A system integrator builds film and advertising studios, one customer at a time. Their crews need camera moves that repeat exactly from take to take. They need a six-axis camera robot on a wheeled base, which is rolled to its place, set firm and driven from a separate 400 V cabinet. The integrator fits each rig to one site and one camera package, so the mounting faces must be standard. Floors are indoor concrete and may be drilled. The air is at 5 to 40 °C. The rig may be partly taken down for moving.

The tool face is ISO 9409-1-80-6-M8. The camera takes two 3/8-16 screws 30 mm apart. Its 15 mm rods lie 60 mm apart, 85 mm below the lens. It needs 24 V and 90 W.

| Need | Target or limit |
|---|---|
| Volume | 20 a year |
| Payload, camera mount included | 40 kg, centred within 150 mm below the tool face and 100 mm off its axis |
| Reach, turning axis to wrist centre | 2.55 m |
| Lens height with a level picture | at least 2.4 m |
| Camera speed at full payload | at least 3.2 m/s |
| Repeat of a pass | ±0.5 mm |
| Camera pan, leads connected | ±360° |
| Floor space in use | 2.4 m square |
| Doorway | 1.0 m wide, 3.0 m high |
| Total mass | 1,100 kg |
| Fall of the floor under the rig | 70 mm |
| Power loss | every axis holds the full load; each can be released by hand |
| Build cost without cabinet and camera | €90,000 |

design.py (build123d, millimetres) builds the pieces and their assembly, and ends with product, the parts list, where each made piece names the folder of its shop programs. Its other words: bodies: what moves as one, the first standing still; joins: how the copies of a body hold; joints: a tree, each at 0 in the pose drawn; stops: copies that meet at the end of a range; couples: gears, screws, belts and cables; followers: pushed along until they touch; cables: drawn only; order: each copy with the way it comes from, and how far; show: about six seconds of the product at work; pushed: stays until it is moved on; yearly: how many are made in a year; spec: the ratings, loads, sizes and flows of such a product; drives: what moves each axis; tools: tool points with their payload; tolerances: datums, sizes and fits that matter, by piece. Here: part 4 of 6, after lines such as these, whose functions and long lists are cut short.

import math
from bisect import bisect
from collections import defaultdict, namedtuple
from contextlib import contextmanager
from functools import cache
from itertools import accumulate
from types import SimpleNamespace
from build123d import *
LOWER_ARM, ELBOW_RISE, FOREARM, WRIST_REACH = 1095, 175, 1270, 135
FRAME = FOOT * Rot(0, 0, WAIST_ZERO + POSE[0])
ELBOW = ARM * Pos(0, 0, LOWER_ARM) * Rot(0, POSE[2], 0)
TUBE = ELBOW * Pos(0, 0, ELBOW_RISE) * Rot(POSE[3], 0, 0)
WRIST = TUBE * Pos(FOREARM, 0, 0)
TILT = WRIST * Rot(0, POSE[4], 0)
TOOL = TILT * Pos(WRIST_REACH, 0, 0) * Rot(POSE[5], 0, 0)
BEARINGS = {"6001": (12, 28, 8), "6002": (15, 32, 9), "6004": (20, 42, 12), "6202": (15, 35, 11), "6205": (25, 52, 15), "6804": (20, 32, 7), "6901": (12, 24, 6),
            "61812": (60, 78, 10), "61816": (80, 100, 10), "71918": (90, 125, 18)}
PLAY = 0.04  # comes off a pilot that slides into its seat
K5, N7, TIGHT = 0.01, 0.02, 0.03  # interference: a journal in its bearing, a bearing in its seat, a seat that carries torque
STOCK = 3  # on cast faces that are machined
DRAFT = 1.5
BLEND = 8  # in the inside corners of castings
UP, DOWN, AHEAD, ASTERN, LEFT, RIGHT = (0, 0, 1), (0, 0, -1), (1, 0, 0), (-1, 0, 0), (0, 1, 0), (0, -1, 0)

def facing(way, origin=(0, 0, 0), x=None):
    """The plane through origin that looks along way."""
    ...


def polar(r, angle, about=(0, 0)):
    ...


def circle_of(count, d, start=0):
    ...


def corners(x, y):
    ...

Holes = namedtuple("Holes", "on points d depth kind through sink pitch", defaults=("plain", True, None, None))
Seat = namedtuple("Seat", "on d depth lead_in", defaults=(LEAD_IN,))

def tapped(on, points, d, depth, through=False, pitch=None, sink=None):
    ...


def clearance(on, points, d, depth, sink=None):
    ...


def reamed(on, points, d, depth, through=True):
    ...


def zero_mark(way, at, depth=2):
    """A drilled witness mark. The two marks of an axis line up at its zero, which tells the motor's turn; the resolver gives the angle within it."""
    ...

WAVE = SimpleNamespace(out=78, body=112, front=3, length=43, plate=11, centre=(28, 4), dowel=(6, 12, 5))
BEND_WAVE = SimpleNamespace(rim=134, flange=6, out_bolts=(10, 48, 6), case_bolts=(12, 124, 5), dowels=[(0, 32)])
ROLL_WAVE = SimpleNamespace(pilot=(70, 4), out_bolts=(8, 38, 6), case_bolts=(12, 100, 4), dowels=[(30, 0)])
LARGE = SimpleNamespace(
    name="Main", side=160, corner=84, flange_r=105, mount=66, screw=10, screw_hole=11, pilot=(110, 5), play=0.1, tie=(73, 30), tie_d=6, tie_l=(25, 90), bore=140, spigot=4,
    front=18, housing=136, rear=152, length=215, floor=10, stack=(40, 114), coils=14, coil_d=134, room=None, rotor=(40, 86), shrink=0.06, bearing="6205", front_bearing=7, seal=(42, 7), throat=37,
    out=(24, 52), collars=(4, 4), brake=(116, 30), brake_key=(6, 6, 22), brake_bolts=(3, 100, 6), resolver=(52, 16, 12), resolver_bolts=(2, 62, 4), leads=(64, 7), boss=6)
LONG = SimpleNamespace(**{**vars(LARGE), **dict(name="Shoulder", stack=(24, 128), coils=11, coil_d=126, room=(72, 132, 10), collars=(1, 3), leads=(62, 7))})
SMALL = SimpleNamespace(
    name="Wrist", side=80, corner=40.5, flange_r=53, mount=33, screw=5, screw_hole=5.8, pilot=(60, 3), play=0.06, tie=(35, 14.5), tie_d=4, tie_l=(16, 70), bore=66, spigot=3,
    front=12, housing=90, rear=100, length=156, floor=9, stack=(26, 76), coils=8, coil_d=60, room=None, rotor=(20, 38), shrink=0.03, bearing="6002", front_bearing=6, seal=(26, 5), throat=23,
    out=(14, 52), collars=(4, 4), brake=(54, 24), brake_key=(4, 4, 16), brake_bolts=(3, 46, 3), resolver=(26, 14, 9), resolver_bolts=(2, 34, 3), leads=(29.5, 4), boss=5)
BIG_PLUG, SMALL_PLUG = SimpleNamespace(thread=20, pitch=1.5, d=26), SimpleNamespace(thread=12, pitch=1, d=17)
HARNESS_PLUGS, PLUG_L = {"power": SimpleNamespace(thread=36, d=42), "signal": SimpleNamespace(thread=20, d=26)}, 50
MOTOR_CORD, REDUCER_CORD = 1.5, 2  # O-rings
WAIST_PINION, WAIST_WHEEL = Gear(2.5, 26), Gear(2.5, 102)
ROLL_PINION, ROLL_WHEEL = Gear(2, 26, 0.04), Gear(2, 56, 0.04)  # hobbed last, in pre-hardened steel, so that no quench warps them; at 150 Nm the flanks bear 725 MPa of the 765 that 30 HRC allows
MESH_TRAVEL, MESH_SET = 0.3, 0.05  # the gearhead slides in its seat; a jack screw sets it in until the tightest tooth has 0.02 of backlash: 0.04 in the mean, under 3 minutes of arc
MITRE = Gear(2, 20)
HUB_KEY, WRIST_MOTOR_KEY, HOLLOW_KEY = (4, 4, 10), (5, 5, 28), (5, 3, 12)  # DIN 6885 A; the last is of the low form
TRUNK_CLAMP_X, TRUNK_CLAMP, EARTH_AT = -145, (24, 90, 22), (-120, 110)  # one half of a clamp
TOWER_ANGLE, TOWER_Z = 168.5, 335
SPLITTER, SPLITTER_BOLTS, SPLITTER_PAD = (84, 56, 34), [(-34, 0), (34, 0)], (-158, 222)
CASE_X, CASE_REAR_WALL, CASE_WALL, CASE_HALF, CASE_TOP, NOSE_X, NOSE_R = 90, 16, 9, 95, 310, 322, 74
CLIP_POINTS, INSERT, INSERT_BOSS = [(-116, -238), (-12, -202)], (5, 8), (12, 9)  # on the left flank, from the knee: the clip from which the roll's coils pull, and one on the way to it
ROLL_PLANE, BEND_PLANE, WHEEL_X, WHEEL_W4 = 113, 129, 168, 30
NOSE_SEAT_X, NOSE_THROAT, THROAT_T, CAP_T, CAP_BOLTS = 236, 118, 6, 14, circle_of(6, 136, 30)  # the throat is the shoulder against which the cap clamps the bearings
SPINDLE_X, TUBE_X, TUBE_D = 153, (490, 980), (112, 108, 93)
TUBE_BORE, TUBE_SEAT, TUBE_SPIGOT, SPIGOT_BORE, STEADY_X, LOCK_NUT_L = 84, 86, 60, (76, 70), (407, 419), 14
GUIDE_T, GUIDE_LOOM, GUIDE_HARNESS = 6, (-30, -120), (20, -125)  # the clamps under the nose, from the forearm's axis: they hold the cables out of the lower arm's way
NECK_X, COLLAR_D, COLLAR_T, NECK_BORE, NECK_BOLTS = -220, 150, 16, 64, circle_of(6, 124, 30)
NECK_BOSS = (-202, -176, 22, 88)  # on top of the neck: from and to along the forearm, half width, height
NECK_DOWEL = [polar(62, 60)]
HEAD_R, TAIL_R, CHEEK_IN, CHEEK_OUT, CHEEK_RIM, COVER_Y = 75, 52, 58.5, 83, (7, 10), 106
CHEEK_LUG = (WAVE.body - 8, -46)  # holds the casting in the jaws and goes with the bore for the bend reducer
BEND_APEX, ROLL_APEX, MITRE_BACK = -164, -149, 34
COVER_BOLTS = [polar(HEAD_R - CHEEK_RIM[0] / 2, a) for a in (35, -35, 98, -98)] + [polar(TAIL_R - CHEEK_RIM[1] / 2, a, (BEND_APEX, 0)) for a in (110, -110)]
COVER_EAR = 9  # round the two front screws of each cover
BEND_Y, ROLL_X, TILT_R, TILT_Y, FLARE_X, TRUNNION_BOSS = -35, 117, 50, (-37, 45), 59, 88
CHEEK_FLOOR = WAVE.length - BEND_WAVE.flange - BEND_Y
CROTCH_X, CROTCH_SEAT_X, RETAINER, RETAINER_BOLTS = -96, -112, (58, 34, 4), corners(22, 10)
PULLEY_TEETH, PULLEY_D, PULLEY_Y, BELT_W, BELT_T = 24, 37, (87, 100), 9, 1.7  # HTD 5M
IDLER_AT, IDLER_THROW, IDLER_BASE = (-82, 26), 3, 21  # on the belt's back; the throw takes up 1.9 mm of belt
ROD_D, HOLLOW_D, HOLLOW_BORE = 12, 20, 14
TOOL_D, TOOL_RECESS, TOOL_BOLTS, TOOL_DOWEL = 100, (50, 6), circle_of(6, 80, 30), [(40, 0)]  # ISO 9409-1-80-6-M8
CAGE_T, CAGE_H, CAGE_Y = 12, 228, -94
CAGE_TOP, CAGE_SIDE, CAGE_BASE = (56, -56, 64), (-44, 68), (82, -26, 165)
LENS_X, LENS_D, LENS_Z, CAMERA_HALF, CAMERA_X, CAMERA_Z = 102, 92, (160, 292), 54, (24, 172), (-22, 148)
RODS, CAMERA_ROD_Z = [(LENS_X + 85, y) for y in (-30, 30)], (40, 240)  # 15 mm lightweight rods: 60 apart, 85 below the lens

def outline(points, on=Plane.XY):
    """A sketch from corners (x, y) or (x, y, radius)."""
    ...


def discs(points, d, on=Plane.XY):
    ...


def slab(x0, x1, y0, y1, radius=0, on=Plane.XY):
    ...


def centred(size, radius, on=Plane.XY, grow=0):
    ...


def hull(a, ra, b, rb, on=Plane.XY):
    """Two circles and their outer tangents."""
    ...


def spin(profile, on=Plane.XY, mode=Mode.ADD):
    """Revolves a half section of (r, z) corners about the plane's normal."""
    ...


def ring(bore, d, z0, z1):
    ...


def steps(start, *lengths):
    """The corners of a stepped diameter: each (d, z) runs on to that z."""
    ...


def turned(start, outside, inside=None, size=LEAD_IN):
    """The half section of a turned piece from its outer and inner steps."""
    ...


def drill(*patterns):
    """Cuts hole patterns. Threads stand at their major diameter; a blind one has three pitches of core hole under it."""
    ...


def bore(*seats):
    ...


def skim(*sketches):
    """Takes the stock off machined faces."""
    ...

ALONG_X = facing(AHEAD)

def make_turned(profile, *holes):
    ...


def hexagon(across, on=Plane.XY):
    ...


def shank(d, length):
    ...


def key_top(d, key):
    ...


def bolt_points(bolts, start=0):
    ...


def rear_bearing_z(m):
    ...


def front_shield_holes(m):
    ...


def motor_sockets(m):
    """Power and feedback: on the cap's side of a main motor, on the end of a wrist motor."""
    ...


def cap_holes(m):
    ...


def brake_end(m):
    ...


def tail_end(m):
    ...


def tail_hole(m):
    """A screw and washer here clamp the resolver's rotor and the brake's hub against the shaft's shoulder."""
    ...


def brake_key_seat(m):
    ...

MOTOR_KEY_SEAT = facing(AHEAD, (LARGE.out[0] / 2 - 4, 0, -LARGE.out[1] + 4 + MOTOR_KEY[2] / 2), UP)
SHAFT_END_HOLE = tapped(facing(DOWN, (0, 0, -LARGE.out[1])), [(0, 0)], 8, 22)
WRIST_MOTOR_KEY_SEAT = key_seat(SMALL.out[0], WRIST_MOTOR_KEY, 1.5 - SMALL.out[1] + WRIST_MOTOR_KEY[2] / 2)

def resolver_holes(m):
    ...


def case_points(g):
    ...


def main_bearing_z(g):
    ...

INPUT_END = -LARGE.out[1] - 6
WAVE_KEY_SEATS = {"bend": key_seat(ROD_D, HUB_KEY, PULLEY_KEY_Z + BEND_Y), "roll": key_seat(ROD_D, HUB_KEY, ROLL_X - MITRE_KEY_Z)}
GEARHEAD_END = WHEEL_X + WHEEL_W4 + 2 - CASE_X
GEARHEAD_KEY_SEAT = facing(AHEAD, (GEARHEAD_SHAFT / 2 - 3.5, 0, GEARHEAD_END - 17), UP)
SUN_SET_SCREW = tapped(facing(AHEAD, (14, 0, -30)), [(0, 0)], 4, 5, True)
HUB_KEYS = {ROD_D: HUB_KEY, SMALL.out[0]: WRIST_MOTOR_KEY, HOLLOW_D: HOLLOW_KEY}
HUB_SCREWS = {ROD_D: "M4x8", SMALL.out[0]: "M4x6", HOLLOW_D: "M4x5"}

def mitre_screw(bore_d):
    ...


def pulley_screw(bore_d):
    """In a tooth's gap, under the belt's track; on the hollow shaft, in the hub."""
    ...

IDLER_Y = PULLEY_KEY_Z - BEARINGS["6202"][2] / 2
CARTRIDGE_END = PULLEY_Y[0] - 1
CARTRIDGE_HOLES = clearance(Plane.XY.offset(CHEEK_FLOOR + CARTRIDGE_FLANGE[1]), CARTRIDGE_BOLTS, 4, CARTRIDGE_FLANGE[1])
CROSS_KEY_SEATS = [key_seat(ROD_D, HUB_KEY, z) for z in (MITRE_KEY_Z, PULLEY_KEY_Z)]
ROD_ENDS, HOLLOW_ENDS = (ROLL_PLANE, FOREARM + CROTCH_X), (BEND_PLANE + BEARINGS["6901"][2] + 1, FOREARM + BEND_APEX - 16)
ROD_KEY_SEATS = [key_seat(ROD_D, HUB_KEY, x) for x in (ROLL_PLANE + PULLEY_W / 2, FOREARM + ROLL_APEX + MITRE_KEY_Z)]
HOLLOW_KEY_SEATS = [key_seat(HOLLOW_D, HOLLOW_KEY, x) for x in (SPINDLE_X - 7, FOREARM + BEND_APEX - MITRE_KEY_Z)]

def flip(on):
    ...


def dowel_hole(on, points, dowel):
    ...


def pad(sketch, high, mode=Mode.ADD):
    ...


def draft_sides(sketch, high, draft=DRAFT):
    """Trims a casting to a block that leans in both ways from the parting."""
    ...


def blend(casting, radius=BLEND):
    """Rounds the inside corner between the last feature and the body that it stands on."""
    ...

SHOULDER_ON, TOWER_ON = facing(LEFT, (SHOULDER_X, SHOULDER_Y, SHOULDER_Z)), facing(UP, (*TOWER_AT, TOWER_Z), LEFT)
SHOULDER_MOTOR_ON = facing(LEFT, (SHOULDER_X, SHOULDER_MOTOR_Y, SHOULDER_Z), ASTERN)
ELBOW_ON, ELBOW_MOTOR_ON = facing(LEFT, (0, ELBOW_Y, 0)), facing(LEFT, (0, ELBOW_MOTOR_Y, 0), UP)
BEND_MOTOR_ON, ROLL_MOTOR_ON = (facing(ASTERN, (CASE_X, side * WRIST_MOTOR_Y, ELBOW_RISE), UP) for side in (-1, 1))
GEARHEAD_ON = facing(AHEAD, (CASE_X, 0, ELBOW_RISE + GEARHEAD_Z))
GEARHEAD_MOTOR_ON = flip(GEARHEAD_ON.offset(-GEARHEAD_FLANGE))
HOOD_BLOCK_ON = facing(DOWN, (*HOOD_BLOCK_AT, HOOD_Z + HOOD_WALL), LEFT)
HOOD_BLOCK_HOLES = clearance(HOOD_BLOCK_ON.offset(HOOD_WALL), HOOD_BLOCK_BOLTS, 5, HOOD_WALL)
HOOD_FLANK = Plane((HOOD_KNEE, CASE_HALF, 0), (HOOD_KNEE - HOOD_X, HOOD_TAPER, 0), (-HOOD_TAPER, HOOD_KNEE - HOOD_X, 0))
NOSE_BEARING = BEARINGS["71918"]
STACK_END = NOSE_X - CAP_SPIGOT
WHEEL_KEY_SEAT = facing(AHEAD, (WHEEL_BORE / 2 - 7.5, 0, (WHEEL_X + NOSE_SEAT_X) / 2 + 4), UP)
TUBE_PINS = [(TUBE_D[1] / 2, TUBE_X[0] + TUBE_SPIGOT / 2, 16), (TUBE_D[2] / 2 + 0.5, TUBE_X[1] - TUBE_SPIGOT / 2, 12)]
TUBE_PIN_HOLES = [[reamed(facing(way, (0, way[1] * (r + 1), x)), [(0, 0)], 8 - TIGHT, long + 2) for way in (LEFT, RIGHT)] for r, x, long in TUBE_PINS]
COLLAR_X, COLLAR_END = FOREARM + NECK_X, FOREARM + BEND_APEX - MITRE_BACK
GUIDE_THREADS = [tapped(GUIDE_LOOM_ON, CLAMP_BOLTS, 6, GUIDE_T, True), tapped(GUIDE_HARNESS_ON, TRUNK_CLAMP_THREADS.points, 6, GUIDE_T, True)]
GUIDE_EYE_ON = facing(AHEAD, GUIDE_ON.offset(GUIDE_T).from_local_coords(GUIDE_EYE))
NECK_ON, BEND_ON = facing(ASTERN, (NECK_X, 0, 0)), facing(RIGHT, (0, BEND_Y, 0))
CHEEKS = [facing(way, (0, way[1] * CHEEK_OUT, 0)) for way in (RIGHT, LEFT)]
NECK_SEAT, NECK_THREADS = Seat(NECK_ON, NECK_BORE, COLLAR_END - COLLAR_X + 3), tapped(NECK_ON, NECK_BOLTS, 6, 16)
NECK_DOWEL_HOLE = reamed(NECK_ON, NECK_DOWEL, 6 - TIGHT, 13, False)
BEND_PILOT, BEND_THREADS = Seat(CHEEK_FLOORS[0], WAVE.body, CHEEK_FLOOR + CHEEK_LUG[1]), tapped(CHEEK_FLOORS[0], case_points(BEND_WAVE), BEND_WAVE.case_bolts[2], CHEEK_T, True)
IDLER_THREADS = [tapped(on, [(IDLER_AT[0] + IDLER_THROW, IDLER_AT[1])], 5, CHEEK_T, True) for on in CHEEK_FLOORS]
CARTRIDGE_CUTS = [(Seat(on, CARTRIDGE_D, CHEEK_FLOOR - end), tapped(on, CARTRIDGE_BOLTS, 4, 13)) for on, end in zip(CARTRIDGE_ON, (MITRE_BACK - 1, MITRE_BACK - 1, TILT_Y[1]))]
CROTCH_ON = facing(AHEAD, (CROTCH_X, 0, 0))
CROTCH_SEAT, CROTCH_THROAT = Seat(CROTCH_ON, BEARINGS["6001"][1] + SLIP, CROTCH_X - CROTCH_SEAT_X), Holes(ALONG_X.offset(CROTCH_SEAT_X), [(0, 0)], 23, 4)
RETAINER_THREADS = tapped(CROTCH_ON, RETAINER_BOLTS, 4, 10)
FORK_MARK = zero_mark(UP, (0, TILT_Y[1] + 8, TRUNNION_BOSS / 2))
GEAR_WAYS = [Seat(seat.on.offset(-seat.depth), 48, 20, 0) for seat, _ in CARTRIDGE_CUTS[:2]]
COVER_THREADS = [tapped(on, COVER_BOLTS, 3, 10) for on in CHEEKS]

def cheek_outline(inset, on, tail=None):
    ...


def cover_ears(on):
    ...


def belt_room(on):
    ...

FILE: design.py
@cache
def fork_skin():
    lean = lambda z: abs(z) * math.tan(math.radians(DRAFT))
    with BuildPart() as gap:
        high = HEAD_R + 10
        wedge = lambda y0, y1: outline([(y1 + lean(z), z) for z in (-high, 0, high)] + [(y0 - lean(z), z) for z in (high, 0, -high)], ALONG_X)
        extrude(wedge(-CHEEK_IN, CHEEK_IN), 150, both=True)
        for way, d in ((RIGHT, CHEEK_LUG[0]), (LEFT, TRUNNION_BOSS)):
            extrude(discs([(0, 0)], d, facing(way)), 70, mode=Mode.SUBTRACT)
        extrude(wedge(CHEEK_LUG[1], TILT_Y[1] + 2), 150, both=True)
        crotch = [(high, high), (-137, high), (-105, 44), (CROTCH_X + STOCK - 1, 22), (CROTCH_X + STOCK, 0)]
        extrude(outline(crotch + [(x, -z) for x, z in crotch[-2::-1]], facing(RIGHT)), 70, both=True, mode=Mode.INTERSECT)
    with BuildPart() as ears:
        extrude(cover_ears(facing(RIGHT)), CHEEK_OUT + STOCK, both=True)
        draft_sides(slab(-10, COVER_BOLTS[0][0] + COVER_EAR + 1, -CHEEK_OUT - STOCK - 1, CHEEK_OUT + STOCK + 1), 60)
    with BuildPart() as fork:
        extrude(cheek_outline(0, facing(RIGHT)), CHEEK_OUT + 2 * STOCK, both=True)
        spin([(0, NECK_X - 2 * STOCK), (COLLAR_D / 2, NECK_X - 2 * STOCK), (COLLAR_D / 2, NECK_X + 28, 8), (48, NECK_X + 80), (0, NECK_X + 80)], ALONG_X)
        draft_sides(slab(NECK_X - STOCK - 1.5, 100, -CHEEK_OUT - STOCK - 1.5, CHEEK_OUT + STOCK + 1.5), 90)
        add(ears.part)
        x0, x1, half, high = NECK_BOSS
        pad(slab(x0, x1, -half, half, 8, Plane.XY.offset(40)), high - 40)
        add(gap.part, mode=Mode.SUBTRACT)
    return fork.part


@cache
def fork_core():
    with BuildPart() as core:
        spin([(0, NECK_X - 60), (NECK_BORE / 2 - STOCK, NECK_X - 59), (NECK_BORE / 2 - STOCK, CROTCH_SEAT_X - STOCK, 4), (0, CROTCH_SEAT_X - STOCK)], ALONG_X)
    return core.part


def make_wrist_fork():
    with BuildPart() as fork:
        add(fork_skin())
        add(fork_core(), mode=Mode.SUBTRACT)
        skim(*[slab(-240, 90, -90, 90, on=on) for on in (*CHEEKS, NECK_ON)])
        for on in CHEEKS:
            extrude(belt_room(on), CHEEK_FLOOR - CHEEK_OUT, mode=Mode.SUBTRACT)
        skim(retainer_pad())
        bore(NECK_SEAT, BEND_PILOT, CROTCH_SEAT, *[seat for seat, _ in CARTRIDGE_CUTS], *GEAR_WAYS)
        drill(NECK_THREADS, NECK_DOWEL_HOLE, BEND_THREADS, CROTCH_THROAT, RETAINER_THREADS, FORK_MARK, *COVER_THREADS, *IDLER_THREADS, *[holes for _, holes in CARTRIDGE_CUTS])
    return fork.part


def retainer_pad():
    return centred(RETAINER[:2], 10, CROTCH_ON, 3)


def make_bearing_retainer():
    with BuildPart() as plate:
        extrude(centred(RETAINER[:2], 6), RETAINER[2])
        drill(Holes(Plane.XY.offset(RETAINER[2]), [(0, 0)], CROTCH_THROAT.d, RETAINER[2]), clearance(Plane.XY.offset(RETAINER[2]), RETAINER_BOLTS, 4, RETAINER[2]))
    return plate.part


COVER_H, COVER_WALL = COVER_Y - CHEEK_OUT, 3
COVER_HOLES = Holes(Plane.XY.offset(4), COVER_BOLTS, 3.6, 4)  # M3, ISO 273 coarse: room for the scatter of a sintered piece
COVER_CAP, COVER_DENT = (HEAD_R - 12, 3), ((-122, 0), 64, 26, 1)


def make_wrist_cover():
    """A shell over the belt, with a round cap on the axis and an oval dent over the tail."""
    with BuildPart() as cover:
        extrude(cheek_outline(0, Plane.XY), 4)
        extrude(cover_ears(Plane.XY), 4)
        loft([cheek_outline(inset, Plane.XY.offset(z), tail) for z, inset, tail in ((4, 0, 0), (COVER_H - 6, 3, 3), (COVER_H, 9, 8))], ruled=True)
        spin([(0, 5), (COVER_CAP[0] + 8, 5), (COVER_CAP[0] + 4, COVER_H + COVER_CAP[1], 8), (0, COVER_H + COVER_CAP[1])])
        loft([cheek_outline(inset, Plane.XY.offset(z), tail) for z, inset, tail in ((0, CHEEK_RIM[0] + 2, CHEEK_RIM[1] + 1.5), (COVER_H - COVER_WALL, 12.5, 12))], ruled=True, mode=Mode.SUBTRACT)
        with BuildSketch(Plane.XY.offset(COVER_H)) as dent:
            with Locations(COVER_DENT[0]):
                SlotOverall(*COVER_DENT[1:3])
        extrude(dent.sketch, -COVER_DENT[3], mode=Mode.SUBTRACT)
        drill(COVER_HOLES, Holes(Plane.XY.offset(COVER_H + COVER_CAP[1]), COVER_BOLTS, 6.5, COVER_H + COVER_CAP[1] - 4))
    return cover.part


ROLL_ON = facing(ASTERN, (ROLL_X, 0, 0))
FLARE_ON, TRUNNION_ON = flip(ROLL_ON.offset(WAVE.length)), facing(LEFT, (0, TILT_Y[1], 0))
TILT_WALL, TILT_ROOM_D = 15, 60
TILT_PILOT = Seat(BEND_ON.offset(BEND_Y - TILT_Y[0]), WAVE.out, BEND_Y - TILT_Y[0])
TILT_SCREWS = clearance(flip(BEND_ON.offset(-TILT_WALL)), bolt_points(BEND_WAVE.out_bolts), 6, TILT_WALL, (11, 9))
TILT_DOWELS = dowel_hole(BEND_ON, BEND_WAVE.dowels, WAVE.dowel)
TILT_BEARING = Seat(TRUNNION_ON, BEARINGS["61812"][1] - N7, TILT_Y[1] - MITRE_BACK)
TILT_ROOM = Seat(TRUNNION_ON.offset(-TILT_BEARING.depth), 68, 2, 0), Seat(TRUNNION_ON.offset(-TILT_BEARING.depth - 2), TILT_ROOM_D, MITRE_BACK - 2 - BEND_Y - TILT_WALL, 0)
FLARE_PILOT, FLARE_THROAT = Seat(FLARE_ON, ROLL_WAVE.pilot[0], 4.5), Seat(FLARE_ON.offset(-4.5), 46, FLARE_ON.origin.X - 4.5 - 8, 0)
FLARE_THREADS = tapped(FLARE_ON, case_points(ROLL_WAVE), ROLL_WAVE.case_bolts[2], FLARE_ON.origin.X - FLARE_X + 1, True)
TILT_MARKS = [zero_mark(UP, (0, TILT_Y[1] - 5, TILT_R)), zero_mark(UP, (FLARE_X + 8, 0, WAVE.body / 2), 1.5)]


@cache
def tilt_skin():
    with BuildPart() as housing:
        (y0, y1), r = TILT_Y, WAVE.body / 2
        spin(ring(0, 2 * TILT_R, y0 - 2 * STOCK, y1 + 2 * STOCK), facing(LEFT))
        draft_sides(slab(-60, 60, y0 - STOCK - 1, y1 + STOCK + 1), 60)
        spin([(0, 20), (34, 20), (35, FLARE_X - 2, 3), (r, FLARE_X, 3), (r, FLARE_ON.origin.X + 2 * STOCK), (0, FLARE_ON.origin.X + 2 * STOCK)], ALONG_X)
        blend(housing, BLEND / 2)
        draft_sides(slab(-60, FLARE_ON.origin.X + STOCK + 1, -60, 60), 60)
    return housing.part


@cache
def tilt_core():
    with BuildPart() as core:
        r, floor = TILT_ROOM_D / 2 - STOCK, BEND_Y + TILT_WALL + STOCK
        spin([(0, floor), (r, floor), (r, TILT_Y[1] + 30), (0, TILT_Y[1] + 31)], facing(LEFT))
        spin([(0, 10), (19, 10), (19, FLARE_ON.origin.X + 30), (0, FLARE_ON.origin.X + 31)], ALONG_X)
    return core.part


def make_tilt_housing():
    with BuildPart() as housing:
        add(tilt_skin())
        add(tilt_core(), mode=Mode.SUBTRACT)
        skim(*[discs([(0, 0)], d, on) for on, d in ((TILT_PILOT.on, 2 * TILT_R + 4), (TRUNNION_ON, 2 * TILT_R + 4), (FLARE_ON, WAVE.body + 4))])
        bore(TILT_PILOT, TILT_BEARING, *TILT_ROOM, FLARE_PILOT, FLARE_THROAT)
        drill(TILT_SCREWS, TILT_DOWELS, FLARE_THREADS, *TILT_MARKS)
    return housing.part


TOOL_BACK = ROLL_X - WRIST_REACH
TOOL_FLANGE = turned(TOOL_BACK - WAVE.centre[1] + 1, [(WAVE.centre[0] - PLAY, TOOL_BACK), (70, -16), (TOOL_D, 0)], [(20, -TOOL_RECESS[1]), (TOOL_RECESS[0], 0)], 0.5)
TOOL_HOLES = [tapped(Plane.XY, TOOL_BOLTS, 8, 16, True), reamed(Plane.XY, TOOL_DOWEL, 8 - TIGHT, 10, False), clearance(Plane.XY.offset(-TOOL_RECESS[1]), bolt_points(ROLL_WAVE.out_bolts), 6, -TOOL_BACK - TOOL_RECESS[1], (11, 6))]
TOOL_BACK_DOWEL, TOOL_MARK = dowel_hole(facing(DOWN, (0, 0, TOOL_BACK)), ROLL_WAVE.dowels, WAVE.dowel), zero_mark(LEFT, (0, TOOL_D / 2, -8))


def make_tool_flange():
    return make_turned(TOOL_FLANGE, *TOOL_HOLES, TOOL_BACK_DOWEL, TOOL_MARK)


# ================================================================ camera cage
TOP_T, CAGE_IN, RISER = 16, CAGE_Y + CAGE_T, (46, 0, 120)
TOP_UNDER, CAGE_WALL, BASE_UNDER = ALONG_X.offset(TOP_T), facing(RIGHT, (0, CAGE_Y, 0)), ALONG_X.offset(CAGE_H)
TOP_HOLES = [clearance(TOP_UNDER, TOOL_BOLTS, 8, TOP_T, (14, 8.5)), reamed(TOP_UNDER, TOOL_DOWEL, 8.03, TOP_T)]
CORNER_BOLTS = [[(x, z) for z in zs] for x, zs in ((TOP_T / 2, (-30, 12, 54)), (CAGE_H - CAGE_T / 2, (-12, 21, 54)))]
CORNER_THREADS = [tapped(CAGE_WALL.offset(-CAGE_T), points, 6, 17) for points in CORNER_BOLTS]
SIDE_HOLES = [clearance(CAGE_WALL, sum(CORNER_BOLTS, []), 6, CAGE_T, (11, 6.5)), tapped(CAGE_WALL, [(x, z) for x in range(44, 190, 28) for z in (-20, 12, 44)], 6, CAGE_T, True)]
CAMERA_BOLTS, RISER_BOLTS, CAMERA_THREAD = [(0, 45), (0, 75)], [(-30, 15), (30, 15)], (9.525, 25.4 / 16)  # 3/8-16
BASE_HOLES = [Holes(BASE_UNDER, CAMERA_BOLTS, 10.2, CAGE_T), clearance(BASE_UNDER, RISER_BOLTS, 6, CAGE_T, (11, 6.5))]
RISER_UNDER = BASE_UNDER.offset(-CAGE_T)
RISER_HOLES = [Holes(RISER_UNDER, CAMERA_BOLTS, 10.2, CAGE_H - CAGE_T - CAMERA_X[1]), tapped(RISER_UNDER, RISER_BOLTS, 6, 17)]
ROD_HOLES = reamed(Plane.XY.offset(RISER[2]), RODS, 15.1, RISER[2] - RISER[1])
ROD_SCREWS = [tapped(facing(way, (RODS[0][0], way[1] * RISER[0], 100)), [(0, 0)], 5, 11, True) for way in (RIGHT, LEFT)]
CAMERA_PLUG, CAMERA_PLUGS = (12, 14), [(CAMERA_X[1] - 48, y) for y in (-36, 0, 36)]
CAMERA_THREADS = Holes(ALONG_X.offset(CAMERA_X[1]), CAMERA_BOLTS, CAMERA_THREAD[0], 10, "tapped", True, None, CAMERA_THREAD[1])


def top_plate_outline(on):
    y1, z0, z1 = CAGE_TOP
    return outline([(CAGE_IN, z0), (y1, z0, 20), (y1, z1, 20), (CAGE_IN, z1)], on)


def make_cage_top():
    with BuildPart() as plate:
        extrude(top_plate_outline(ALONG_X), TOP_T)
        spin(ring(0, TOOL_RECESS[0] - PLAY, -5, 0), ALONG_X)
        drill(*TOP_HOLES, CORNER_THREADS[0])
    return plate.part


def make_cage_side():
    with BuildPart() as plate:
        extrude(slab(0, CAGE_H, *CAGE_SIDE, 6, CAGE_WALL), -CAGE_T)
        drill(*SIDE_HOLES)
    return plate.part


def cage_base_outline():
    y1, z0, z1 = CAGE_BASE
    return outline([(CAGE_IN, z0), (y1, z0, 10), (y1, z1, 10), (CAGE_IN, z1, 10)], BASE_UNDER)


def make_cage_base():
    with BuildPart() as plate:
        extrude(cage_base_outline(), -CAGE_T)
        drill(*BASE_HOLES, CORNER_THREADS[1])
    return plate.part


def make_riser():
    with BuildPart() as riser:
        extrude(slab(-RISER[0], RISER[0], *RISER[1:], 6, RISER_UNDER), CAMERA_X[1] - RISER_UNDER.origin.X)
        drill(*RISER_HOLES, ROD_HOLES, *ROD_SCREWS)
    return riser.part


def make_camera_screw():
    with BuildPart() as screw:
        spin(shank(CAMERA_THREAD[0], 63.5) + [(7.1, 0), (7.1, 8.5), (6.2, 9.5), (0, 9.5)])
        extrude(hexagon(7.94, Plane.XY.offset(9.5)), -5, mode=Mode.SUBTRACT)
    return screw.part


def make_camera():
    with BuildPart() as camera:
        extrude(slab(*CAMERA_X, -CAMERA_HALF, CAMERA_HALF, 10, Plane.XY.offset(CAMERA_Z[0])), CAMERA_Z[1] - CAMERA_Z[0])
        chamfer(camera.faces().sort_by(Axis.Z)[-1].edges(), 6)
        spin(ring(0, 88, CAMERA_Z[1], LENS_Z[0]), facing(UP, (LENS_X, 0, 0)))
        for way in (RIGHT, LEFT):
            side = facing(way, (LENS_X, way[1] * CAMERA_HALF, 100), DOWN)
            extrude(slab(-24, 24, -52, 52, 6, side), 8)
            extrude(discs([(u, v) for u in (-11, 11) for v in (-34, -12, 12, 34)], 11, side.offset(8)), 2)
        with Locations(*[(CAMERA_X[0], 0, z) for z in range(84, 134, 8)]):
            Box(6, 70, 4, mode=Mode.SUBTRACT)
        extrude(discs(CAMERA_PLUGS, CAMERA_PLUG[0], Plane.XY.offset(CAMERA_Z[0])), -CAMERA_PLUG[1])
        drill(CAMERA_THREADS)
        z0, z1 = LENS_Z
        barrel = steps(z0, (70, z0 + 14), (LENS_D - 10, z0 + 36), (LENS_D - 2, z0 + 48), (LENS_D - 6, z1 - 52), (LENS_D, z1 - 40), (LENS_D - 4, z1 - 22), (LENS_D, z1))
        spin([(0, z0), *barrel, (LENS_D / 2 - 4, z1), (LENS_D / 2 - 10, z1 - 12), (0, z1 - 6)], facing(UP, (LENS_X, 0, 0)))
    return camera.part


def make_focus_motor():
    with BuildPart() as motor:
        z = LENS_Z[0] + 36
        wheel = polar(LENS_D / 2 - 1 + 18.2, 55, (LENS_X, 0))
        extrude(hull(RODS[1], 15, wheel, 17, Plane.XY.offset(z + 12)), 26)
        extrude(discs([wheel], 36, Plane.XY.offset(z + 2)), 10)
        drill(Holes(Plane.XY.offset(z + 38), RODS[1:], 15, 26))
    return motor.part


# ================================================================ copies, bodies, joins and the order of assembly
# Open cut edges are broken 0.3 to 0.5 before the coat: by tumbling, or by hand on large plates, castings and pieces with bearing seats.
# Every screw, stud and set screw goes in with thread-locking compound. The nose cap, the belt cover and the wrist covers are bedded in flange sealant.
# The three cycloidal reducers run in oil. The gearcase's spur pair, the mitre gears and the strain-wave reducers are greased.
places, bodies, joins, order, open_steps = defaultdict(list), defaultdict(list, base=[]), [], [], []


def point(frame, *at):
    return tuple((frame * Pos(*at)).position)


def heading(frame, way):
    return tuple((frame * Pos(*way)).position - frame.position)


def copy_of(piece, body_name, at):
    places[piece].append(at)
    bodies[body_name].append(name := f"{piece}-{len(places[piece])}")
    return name


def step(names, way=None, travel=250, **how):
    open_steps[-1].append({"put": list(names), **({"from": way, "travel": travel} if way else {}), **how})
    return names


def put(piece, body_name, at, way=UP, **how):
    """One copy at a place; it comes in along way, which is given in its own coordinates."""
    return step([copy_of(piece, body_name, at)], way and heading(at, way), **how)[0]

def put_unit(at, way, *parts):
    """The parts (piece, body, and a shift if they have one) of a bought unit go in together."""
    return step([copy_of(piece, body_name, at * (shift[0] if shift else Location())) for piece, body_name, *shift in parts], heading(at, way))


def fasten(piece, body_name, frame, on, points, lift=0, travel=250):
    """A fastener in each hole of a pattern."""
    if piece.startswith(("Screw", "Set screw")):
        travel = int(piece.split("x")[-1]) + 20
    return step([copy_of(piece, body_name, frame * on.location * Pos(*p, lift)) for p in points], heading(frame * on.location, UP), travel)


def screws_from_side(size, body_name, frame, holes, lift=0):
    """Screws that come in toward the middle of their pattern and then go down into their holes."""
    at, long = frame * holes.on.location, int(size.split("x")[-1])
    for p in holes.points:
        step([copy_of(f"Screw {size}", body_name, at * Pos(*p, lift))], path=[heading(at, (0, 0, long + 5)), heading(at, (*p, 0))])


def screws(size, body_name, frame, holes, lift=0):
    return fasten(f"Screw {size}", body_name, frame, holes.on, holes.points, lift - (holes.sink[1] if holes.sink else 0))


def set_screw(size, body_name, frame, hole, tip):
    return fasten(f"Set screw {size}", body_name, frame, hole.on, hole.points, tip + int(size.split("x")[-1]) - hole.on.origin.dot(hole.on.z_dir))


def bearing(number, at, way, inner, outer):
    """inner and outer: the body of each ring and the copy that it is pressed on or in."""
    rings = put_unit(at, way, (f"Bearing {number} inner", inner[0]), (f"Bearing {number} outer", outer[0]))
    joins.extend([ring_name, seat, "press"] for ring_name, (_, seat) in zip(rings, (inner, outer)) if seat)
    return rings


def join(kind, first, *others):
    joins.extend([first, other, kind] for other in others)


@contextmanager
def group(name):
    """What is built aside."""
    open_steps.append([])
    yield
    order.append({"group": name, "steps": open_steps.pop()})


def put_group(name, frame, way, travel=250):
    step([f"@{name}"], heading(frame, way), travel)


def turn(on, angle):
    return on.location * Rot(0, 0, angle)


def servo(axis, body_name, at, rotor_turn=0):
    """Builds the motor of an axis; the caller adds its gear. Gives its stator, rotor and the frame of its shaft."""
    m, rotor_body, spun = LONG if axis == 2 else LARGE if axis <= 3 else SMALL, f"motor {axis}", at * Rot(0, 0, rotor_turn)
    family = SMALL.name if m is SMALL else LARGE.name  # the shoulder's motor shares these pieces with the main ones
    with group(f"rotor {axis}"):
        shaft = put(f"{m.name} motor shaft", rotor_body, spun, None)
        rotor = put(f"{m.name} rotor", rotor_body, spun, DOWN)
        seats = [bearing(m.bearing, at * Pos(0, 0, z), way, (rotor_body, shaft), (body_name, None))[1] for z, way in ((m.front_bearing, DOWN), (rear_bearing_z(m), UP))]
    with group(f"stator {axis}"):
        housing = put(f"{m.name} motor housing", body_name, at, None)
        stator = put(f"{m.name} stator", body_name, at)
    front = put(f"{m.name} front shield", body_name, at, None)
    put_group(f"rotor {axis}", at, UP)
    seal = put(f"{family} motor seal", body_name, at * facing(DOWN, (0, 0, m.seal[1] - m.pilot[1])).location)  # its lip faces the oil or grease
    put_group(f"stator {axis}", at, UP)
    screws(f"M{m.tie_d}x{m.tie_l[0]}", body_name, at, front_shield_holes(m)[1])
    put(f"{family} preload spring", body_name, at * Pos(0, 0, rear_bearing_z(m) + BEARINGS[m.bearing][2]))
    put(f"{m.name} rear shield", body_name, at)
    put(f"{family} brake key", rotor_body, spun * brake_key_seat(m).location)
    put_unit(at, UP, (f"{m.name} brake", body_name), (f"{m.name} brake disc", rotor_body, Rot(0, 0, rotor_turn)))
    fasten("Screw M6x40" if m is LONG else "Screw M6x45" if m is LARGE else "Screw M3x30", body_name, at, Plane.XY.offset(brake_end(m)), bolt_points(m.brake_bolts, 90))
    put_unit(at, UP, (f"{family} resolver", body_name), (f"{family} resolver rotor", rotor_body, Rot(0, 0, rotor_turn)))
    screws("M3x8" if m is SMALL else "M4x10", body_name, at, resolver_holes(m), 3)
    put("Tail washer", rotor_body, spun * Pos(0, 0, tail_end(m)))
    screws("M4x10", rotor_body, spun, tail_hole(m), 2)
    put(f"{family} motor cap", body_name, at)
    screws(f"M{m.tie_d}x{m.tie_l[1]}", body_name, at, cap_holes(m)[0])
    for plug, on in motor_sockets(m):
        size = "Power" if plug is BIG_PLUG else "Small"
        join("snap", put(f"{size} socket", body_name, at * on.location), put(f"{size} plug", body_name, at * on.location))  # locked by the plug's coupling ring
    join("press", shaft, rotor)  # shrunk on
    join("glue", stator, housing)  # epoxy: the warm aluminium would let go of a press fit
    join("press", front, seats[0], seal)
    key, seat = ("Motor key", MOTOR_KEY_SEAT) if m is not SMALL else ("Wrist motor key", WRIST_MOTOR_KEY_SEAT)
    put(key, rotor_body, spun * seat.location)
    return SimpleNamespace(size=m, stator=stator, rotor=rotor, shaft=shaft, at=at, spun=spun, body=rotor_body, on=body_name)


def main_servo(axis, body_name, at):
    """A main motor with the input gear of its reducer."""
    with group(f"motor {axis}"):
        motor = servo(axis, body_name, at)
        motor.gear = put(f"{'Shoulder' if axis == 2 else 'Elbow'} input gear", motor.body, motor.spun, DOWN)
        fasten("Screw M8x25", motor.body, motor.spun, facing(DOWN, (0, 0, INPUT_END)), [(0, 0)])
    return motor


def o_ring(name, cord, body_name, at):
    """An O-ring in the chamfer of a pilot's seat; at: the seat's face, looking out."""
    put(f"{name} O-ring", body_name, at * Pos(0, 0, -0.41 * cord))


def mount_motor(axis, body_name, at, size="M10x35", m=LARGE):
    """at: the frame of the threads that hold the motor."""
    if m is LARGE:
        o_ring("Motor", MOTOR_CORD, body_name, at)
    put_group(f"motor {axis}", at, UP)
    if m is SMALL:
        fasten("Washer M5", body_name, at, Plane.XY.offset(m.front), corners(m.mount, m.mount))
    fasten(f"Screw {size}", body_name, at, Plane.XY.offset(m.front), corners(m.mount, m.mount), 1 if m is SMALL else 0)


def cycloid(name, g, at, case_body, out_body, size):
    """A cycloidal reducer goes into its housing; case and carrier may belong to frames that are turned against each other.
    Its discs and crankshafts, which orbit, are drawn still in the carrier."""
    case_at, out_at = at
    o_ring(name, REDUCER_CORD, case_body, case_at * facing(DOWN, (0, 0, g.flange[1])).location)
    thick = (main_bearing_z(g)[1] - g.plate - 3) / 2
    names = [copy_of(f"{name} reducer case", case_body, case_at), copy_of(f"{name} reducer carrier", out_body, out_at),
             *[copy_of(f"{name} main bearing", case_body, case_at * Pos(0, 0, z)) for z in main_bearing_z(g)],
             *[copy_of(f"{name} cycloid disc", out_body, out_at * Pos(0, 0, g.plate + 1 + k * (thick + 1))) for k in (0, 1)],
             *[copy_of(f"{name} crankshaft", out_body, out_at * Pos(*p)) for p in circle_of(3, 2 * g.crank)]]
    step(names, heading(case_at, DOWN))
    fasten(f"Screw {size}", case_body, case_at, facing(DOWN, (0, 0, g.flange[0])), case_points(g))
    return names


def splitter(piece, body_name, frame, on):
    block = put(piece, body_name, frame * on.location)
    fasten("Screw M5x20", body_name, frame, on.offset(10), SPLITTER_BOLTS)
    return block


def cable_clamp(piece, body_name, frame, threads, size):
    """The cables lie in the first half, and the screws draw the second one down on them."""
    parting = frame * threads.on.offset(TRUNK_CLAMP[2]).location
    put(piece, body_name, parting, travel=30)
    put(piece, body_name, parting * Rot(0, 180, 0), DOWN, travel=30)
    screws(size, body_name, frame, threads, 2 * TRUNK_CLAMP[2])


def plug_harness(block, kind, body_name, frame, sockets):
    """The plugs are locked by their coupling rings."""
    join("snap", block, *[put(f"{kind} {name} plug", body_name, frame * at, travel=20) for name, at in zip(HARNESS_PLUGS, sockets)])


def dowels(piece, link, body_name, frame, holes, dowel):
    """A diamond pin is pressed into a link, from which it stands out, with its relieved sides toward and away from the pilot."""
    for x, y in holes.points:
        join("press", link, put(piece, body_name, frame * holes.on.location * Pos(x, y, dowel[2] - dowel[1]) * Rot(0, 0, math.degrees(math.atan2(y, x)))))


def stop_post(piece, link, body_name, at, collar=0):
    join("press", put(piece, body_name, at), link, put("Buffer", body_name, at * Pos(0, 0, collar)))


def earth_point(body_name, frame, hole):
    put("Earth washer", body_name, frame * hole.on.location)
    put("Earth lug", body_name, frame * hole.on.offset(0.7).location)
    screws("M6x12", body_name, frame, hole, 1.7)


def panel_socket(piece, at, wall, body_name="base"):
    put(piece, body_name, at)
    put("Socket nut", body_name, at * Pos(0, 0, -wall - 5), DOWN)


# ---------------------------------------------------------------- wrist
def mitre(body_name, at, piece="Mitre gear", bore_d=ROD_D, way=DOWN):
    name = put(piece, body_name, at, way)
    set_screw(HUB_SCREWS[bore_d], body_name, at, mitre_screw(bore_d), key_top(bore_d, HUB_KEYS[bore_d]))
    return name


def pulley(body_name, at, piece="Pulley", bore_d=ROD_D, way=UP):
    name = put(piece, body_name, at, way)
    set_screw(HUB_SCREWS[bore_d], body_name, at, pulley_screw(bore_d), key_top(bore_d, HUB_KEYS[bore_d]))
    return name


def keys(piece, body_name, at, *seats):
    for seat in seats:
        put(piece, body_name, at * seat.location, travel=12)


def cartridge(name, at, shaft_body, pulley_piece="Pulley"):
    """A cross shaft in its two bearings, with its mitre gear and its pulley; at: the frames of the housing and of the shaft."""
    housing_at, spun = at
    with group(name):
        housing = put("Bearing cartridge", "forearm", housing_at, None)
        shaft = put("Cross shaft", shaft_body, spun)
        for z, way in ((MITRE_BACK, DOWN), (CARTRIDGE_END - 8, UP)):
            bearing("6001", housing_at * Pos(0, 0, z), way, (shaft_body, shaft), ("forearm", None))
        keys("Hub key", shaft_body, spun, *CROSS_KEY_SEATS)
        gear, wheel = mitre(shaft_body, spun), pulley(shaft_body, spun, pulley_piece)
    return SimpleNamespace(housing=housing, gear=gear, pulley=wheel, at=housing_at)


def fit_cartridge(name, unit):
    put_group(name, unit.at, UP)
    screws("M4x16", "forearm", unit.at, CARTRIDGE_HOLES)


HALF_TOOTH = 180 / MITRE.teeth
BEND_CROSS_ON, ROLL_CROSS_ON = facing(RIGHT, (BEND_APEX, 0, 0)), facing(LEFT, (ROLL_APEX, 0, 0))
bend_cross = cartridge("bend cartridge", (WRIST * BEND_CROSS_ON.location, WRIST * turn(BEND_CROSS_ON, HALF_TOOTH)), "bend cross shaft")
roll_cross = cartridge("roll cartridge", (WRIST * ROLL_CROSS_ON.location, WRIST * turn(ROLL_CROSS_ON, HALF_TOOTH)), "roll cross shaft")
trunnion = cartridge("trunnion", (WRIST * facing(LEFT).location, TILT * turn(facing(LEFT), HALF_TOOTH)), "trunnion shaft", "Plain pulley")

with group("roll reducer"):
    at = TILT * ROLL_ON.location
    _, roll_output, roll_wave = put_unit(at, UP, ("Roll reducer case", "tilt"), ("Roll reducer output", "flange", at.inverse() * TOOL * facing(ASTERN, (TOOL_BACK, 0, 0)).location), ("Roll wave generator", "roll wave"))
    keys("Hub key", "roll wave", at, WAVE_KEY_SEATS["roll"])
    roll_mitre = mitre("roll wave", TILT * ALONG_X.location)

with group("tilt"):
    tilt_housing = put("Tilt housing", "tilt", TILT, None)
    dowels("Wave dowel", tilt_housing, "tilt", TILT, TILT_DOWELS, WAVE.dowel)
    bearing("61812", TILT * facing(LEFT, (0, MITRE_BACK, 0)).location, UP, ("forearm", None), ("tilt", tilt_housing))

with group("tool flange"):
    tool_flange = put("Tool flange", "flange", TOOL * ALONG_X.location, None)
    dowels("Wave dowel", tool_flange, "flange", TOOL * ALONG_X.location, TOOL_BACK_DOWEL, WAVE.dowel)

with group("fork"):
    join("press", put("Wrist fork", "forearm", WRIST, None), *fasten("Neck dowel", "forearm", WRIST, NECK_ON, NECK_DOWEL, -12))
    for x in (CROTCH_SEAT_X, CROTCH_SEAT_X + BEARINGS["6001"][2]):
        bearing("6001", WRIST * ALONG_X.offset(x).location, UP, ("inner shaft", None), ("forearm", None))
    put("Bearing retainer", "forearm", WRIST * CROTCH_ON.location)
    screws("M4x12", "forearm", WRIST, RETAINER_THREADS, RETAINER[2])

IDLERS = {name: WRIST * facing(way).location * Pos(*IDLER_AT) for name, way in (("bend idler", RIGHT), ("roll idler", LEFT))}
for name, at in IDLERS.items():
    with group(name):
        post = put("Idler post", "forearm", at, None)
        bearing("6202", at * Pos(0, 0, IDLER_Y), UP, ("forearm", post), (name, None))

# ---------------------------------------------------------------- forearm
AXIAL, KEYED = TUBE * ALONG_X.location, TUBE * facing(AHEAD, x=UP).location
with group("nose cap"):
    join("press", put("Nose cap", "elbow", ELBOW * facing(AHEAD, (0, 0, ELBOW_RISE)).location, None), put("Nose seal", "elbow", AXIAL * facing(DOWN, (0, 0, NOSE_X + CAP_T)).location, DOWN))

with group("hollow shaft"):
    hollow = put("Hollow shaft", "hollow shaft", AXIAL, None)
    middle_bush = put("Middle bush", "hollow shaft", AXIAL * Pos(0, 0, sum(HOLLOW_ENDS) / 2), travel=520)
    steady = bearing("6804", AXIAL * Pos(0, 0, STEADY_X[0] + 2.5), DOWN, ("hollow shaft", None), ("forearm", None))
    join("glue", hollow, middle_bush, steady[0])  # retaining compound

with group("forearm"):
    spindle, tube = put("Spindle", "forearm", KEYED, None), put("Forearm tube", "forearm", KEYED)
    collar = put("Wrist collar", "forearm", AXIAL)
    join("press", tube, spindle, collar)  # shrunk on with retaining compound: the heat of a weld would draw the bearing seats out of line
    for (_, _, long), pair in zip(TUBE_PINS, TUBE_PIN_HOLES):
        join("press", tube, *[put(f"Cross pin {long}", "forearm", KEYED * hole.on.offset(-long - 1).location) for hole in pair])
    put_group("nose cap", AXIAL, DOWN)
    _, front_ring = bearing("71918", AXIAL * Pos(0, 0, STACK_END - NOSE_BEARING[2]), DOWN, ("forearm", spindle), ("elbow", None))
    put("Inner spacer", "forearm", AXIAL * Pos(0, 0, NOSE_SEAT_X + NOSE_BEARING[2]), DOWN)
    put("Outer spacer", "elbow", AXIAL * Pos(0, 0, NOSE_SEAT_X + NOSE_BEARING[2]), DOWN)
    _, rear_ring = bearing("71918", AXIAL * Pos(0, 0, NOSE_SEAT_X), DOWN, ("forearm", spindle), ("elbow", None))
    put("Wheel key", "forearm", KEYED * WHEEL_KEY_SEAT.location)
    roll_wheel = put("Forearm wheel", "forearm", KEYED, DOWN)
    join("glue", spindle, roll_wheel)  # retaining compound, which takes the play out of the key
    put("Lock nut", "forearm", AXIAL * Pos(0, 0, WHEEL_X - LOCK_NUT_L), DOWN)
    put_group("hollow shaft", AXIAL, UP, 1000)
    for z, way, seat in ((SPINDLE_X, DOWN, spindle), (COLLAR_END - 12, UP, collar)):
        join("glue", hollow, bearing("6004", AXIAL * Pos(0, 0, z), way, ("hollow shaft", None), ("forearm", seat))[0])
    keys("Hollow shaft key", "hollow shaft", AXIAL, *HOLLOW_KEY_SEATS)
    at = TUBE * facing(ASTERN, (BEND_PLANE + PULLEY_Y[1], 0, 0)).location
    hollow_pulley = pulley("hollow shaft", at, "Hollow shaft pulley", HOLLOW_D)
    hollow_mitre = mitre("hollow shaft", WRIST * facing(ASTERN, (BEND_APEX, 0, 0)).location, "Hollow mitre gear", HOLLOW_D)
    inner_shaft = put("Inner shaft", "inner shaft", AXIAL, travel=1100)
    bearing("6901", AXIAL * Pos(0, 0, BEND_PLANE), DOWN, ("inner shaft", inner_shaft), ("hollow shaft", hollow_pulley))
    keys("Hub key", "inner shaft", AXIAL, *ROD_KEY_SEATS)
    rod_pulley = pulley("inner shaft", TUBE * facing(ASTERN, (ROLL_PLANE + PULLEY_Y[1], 0, 0)).location)
    rod_mitre = mitre("inner shaft", WRIST * facing(AHEAD, (ROLL_APEX, 0, 0)).location, way=UP)
    put("Gear spacer", "inner shaft", WRIST * ALONG_X.offset(ROLL_APEX + MITRE_BACK).location)

# ---------------------------------------------------------------- motors
motors = {}
with group("motor 1"):
    motor = motors[1] = servo(1, "frame", FRAME * TOWER_ON.location, TOWER_ANGLE - 90 + 180 / WAIST_PINION.teeth)
    motor.gear = put("Waist pinion", motor.body, motor.spun, DOWN)
    join("press", motor.shaft, motor.gear)  # shrunk on
    put("Waist pinion washer", motor.body, motor.spun * SHAFT_END_HOLE.on.location)
    screws("M8x20", motor.body, motor.spun, SHAFT_END_HOLE, 3)
motors[2] = main_servo(2, "frame", FRAME * SHOULDER_MOTOR_ON.location)
motors[3] = main_servo(3, "elbow", ELBOW * ELBOW_MOTOR_ON.location)
MESHED = ELBOW * Pos(0, 0, -MESH_SET)
with group("motor 4"):
    motor = motors[4] = servo(4, "elbow", MESHED * GEARHEAD_MOTOR_ON.location)
    motor.gear = put("Gearhead sun", motor.body, motor.spun, DOWN)
    set_screw("M4x5", motor.body, motor.spun, SUN_SET_SCREW, key_top(SMALL.out[0], WRIST_MOTOR_KEY))
for axis, on, plane_x in ((5, BEND_MOTOR_ON, BEND_PLANE), (6, ROLL_MOTOR_ON, ROLL_PLANE)):
    with group(f"motor {axis}"):
        motor = motors[axis] = servo(axis, "elbow", ELBOW * on.location)
        motor.gear = pulley(motor.body, motor.at * Pos(0, 0, CASE_X - plane_x - PULLEY_Y[1]), "Motor pulley", SMALL.out[0], DOWN)
with group("gearhead"):
    at, pinion_turn = MESHED * GEARHEAD_ON.location, Rot(0, 0, 90 + 180 / ROLL_PINION.teeth)
    _, gearhead_output = put_unit(at, UP, ("Gearhead", "elbow"), ("Gearhead output", "gearhead", pinion_turn))
    at = at * pinion_turn
    put("Gearhead key", "gearhead", at * GEARHEAD_KEY_SEAT.location)
    roll_pinion = put("Forearm pinion", "gearhead", at * Pos(0, 0, WHEEL_X - 2 - CASE_X))
    join("press", gearhead_output, roll_pinion)  # shrunk on, so that the key has no play to wear
    put("Pinion washer", "gearhead", at * Pos(0, 0, GEARHEAD_END))
    fasten("Screw M6x16", "gearhead", at, Plane.XY.offset(GEARHEAD_END + 3), [(0, 0)])

# ---------------------------------------------------------------- upper arm
with group("hood"):
    hood = put("Motor hood", "elbow", ELBOW, None)
    join("press", hood, *fasten("Hood insert", "elbow", ELBOW, HOOD_FLANK, CLIP_POINTS))  # set with a hot iron
    hood_block = put("Hood block", "elbow", ELBOW * HOOD_BLOCK_ON.location, None, path=[heading(ELBOW, (0, 0, 25)), heading(ELBOW, (-100, 0, 0))])
    screws("M5x12", "elbow", ELBOW, HOOD_BLOCK_HOLES)

with group("cable guide"):
    put("Cable guide", "elbow", ELBOW, None)
    cable_clamp("Harness clamp", "elbow", ELBOW, GUIDE_THREADS[1], "M6x50")
    panel_socket("Fairlead", ELBOW * GUIDE_EYE_ON.location, GUIDE_T, "elbow")
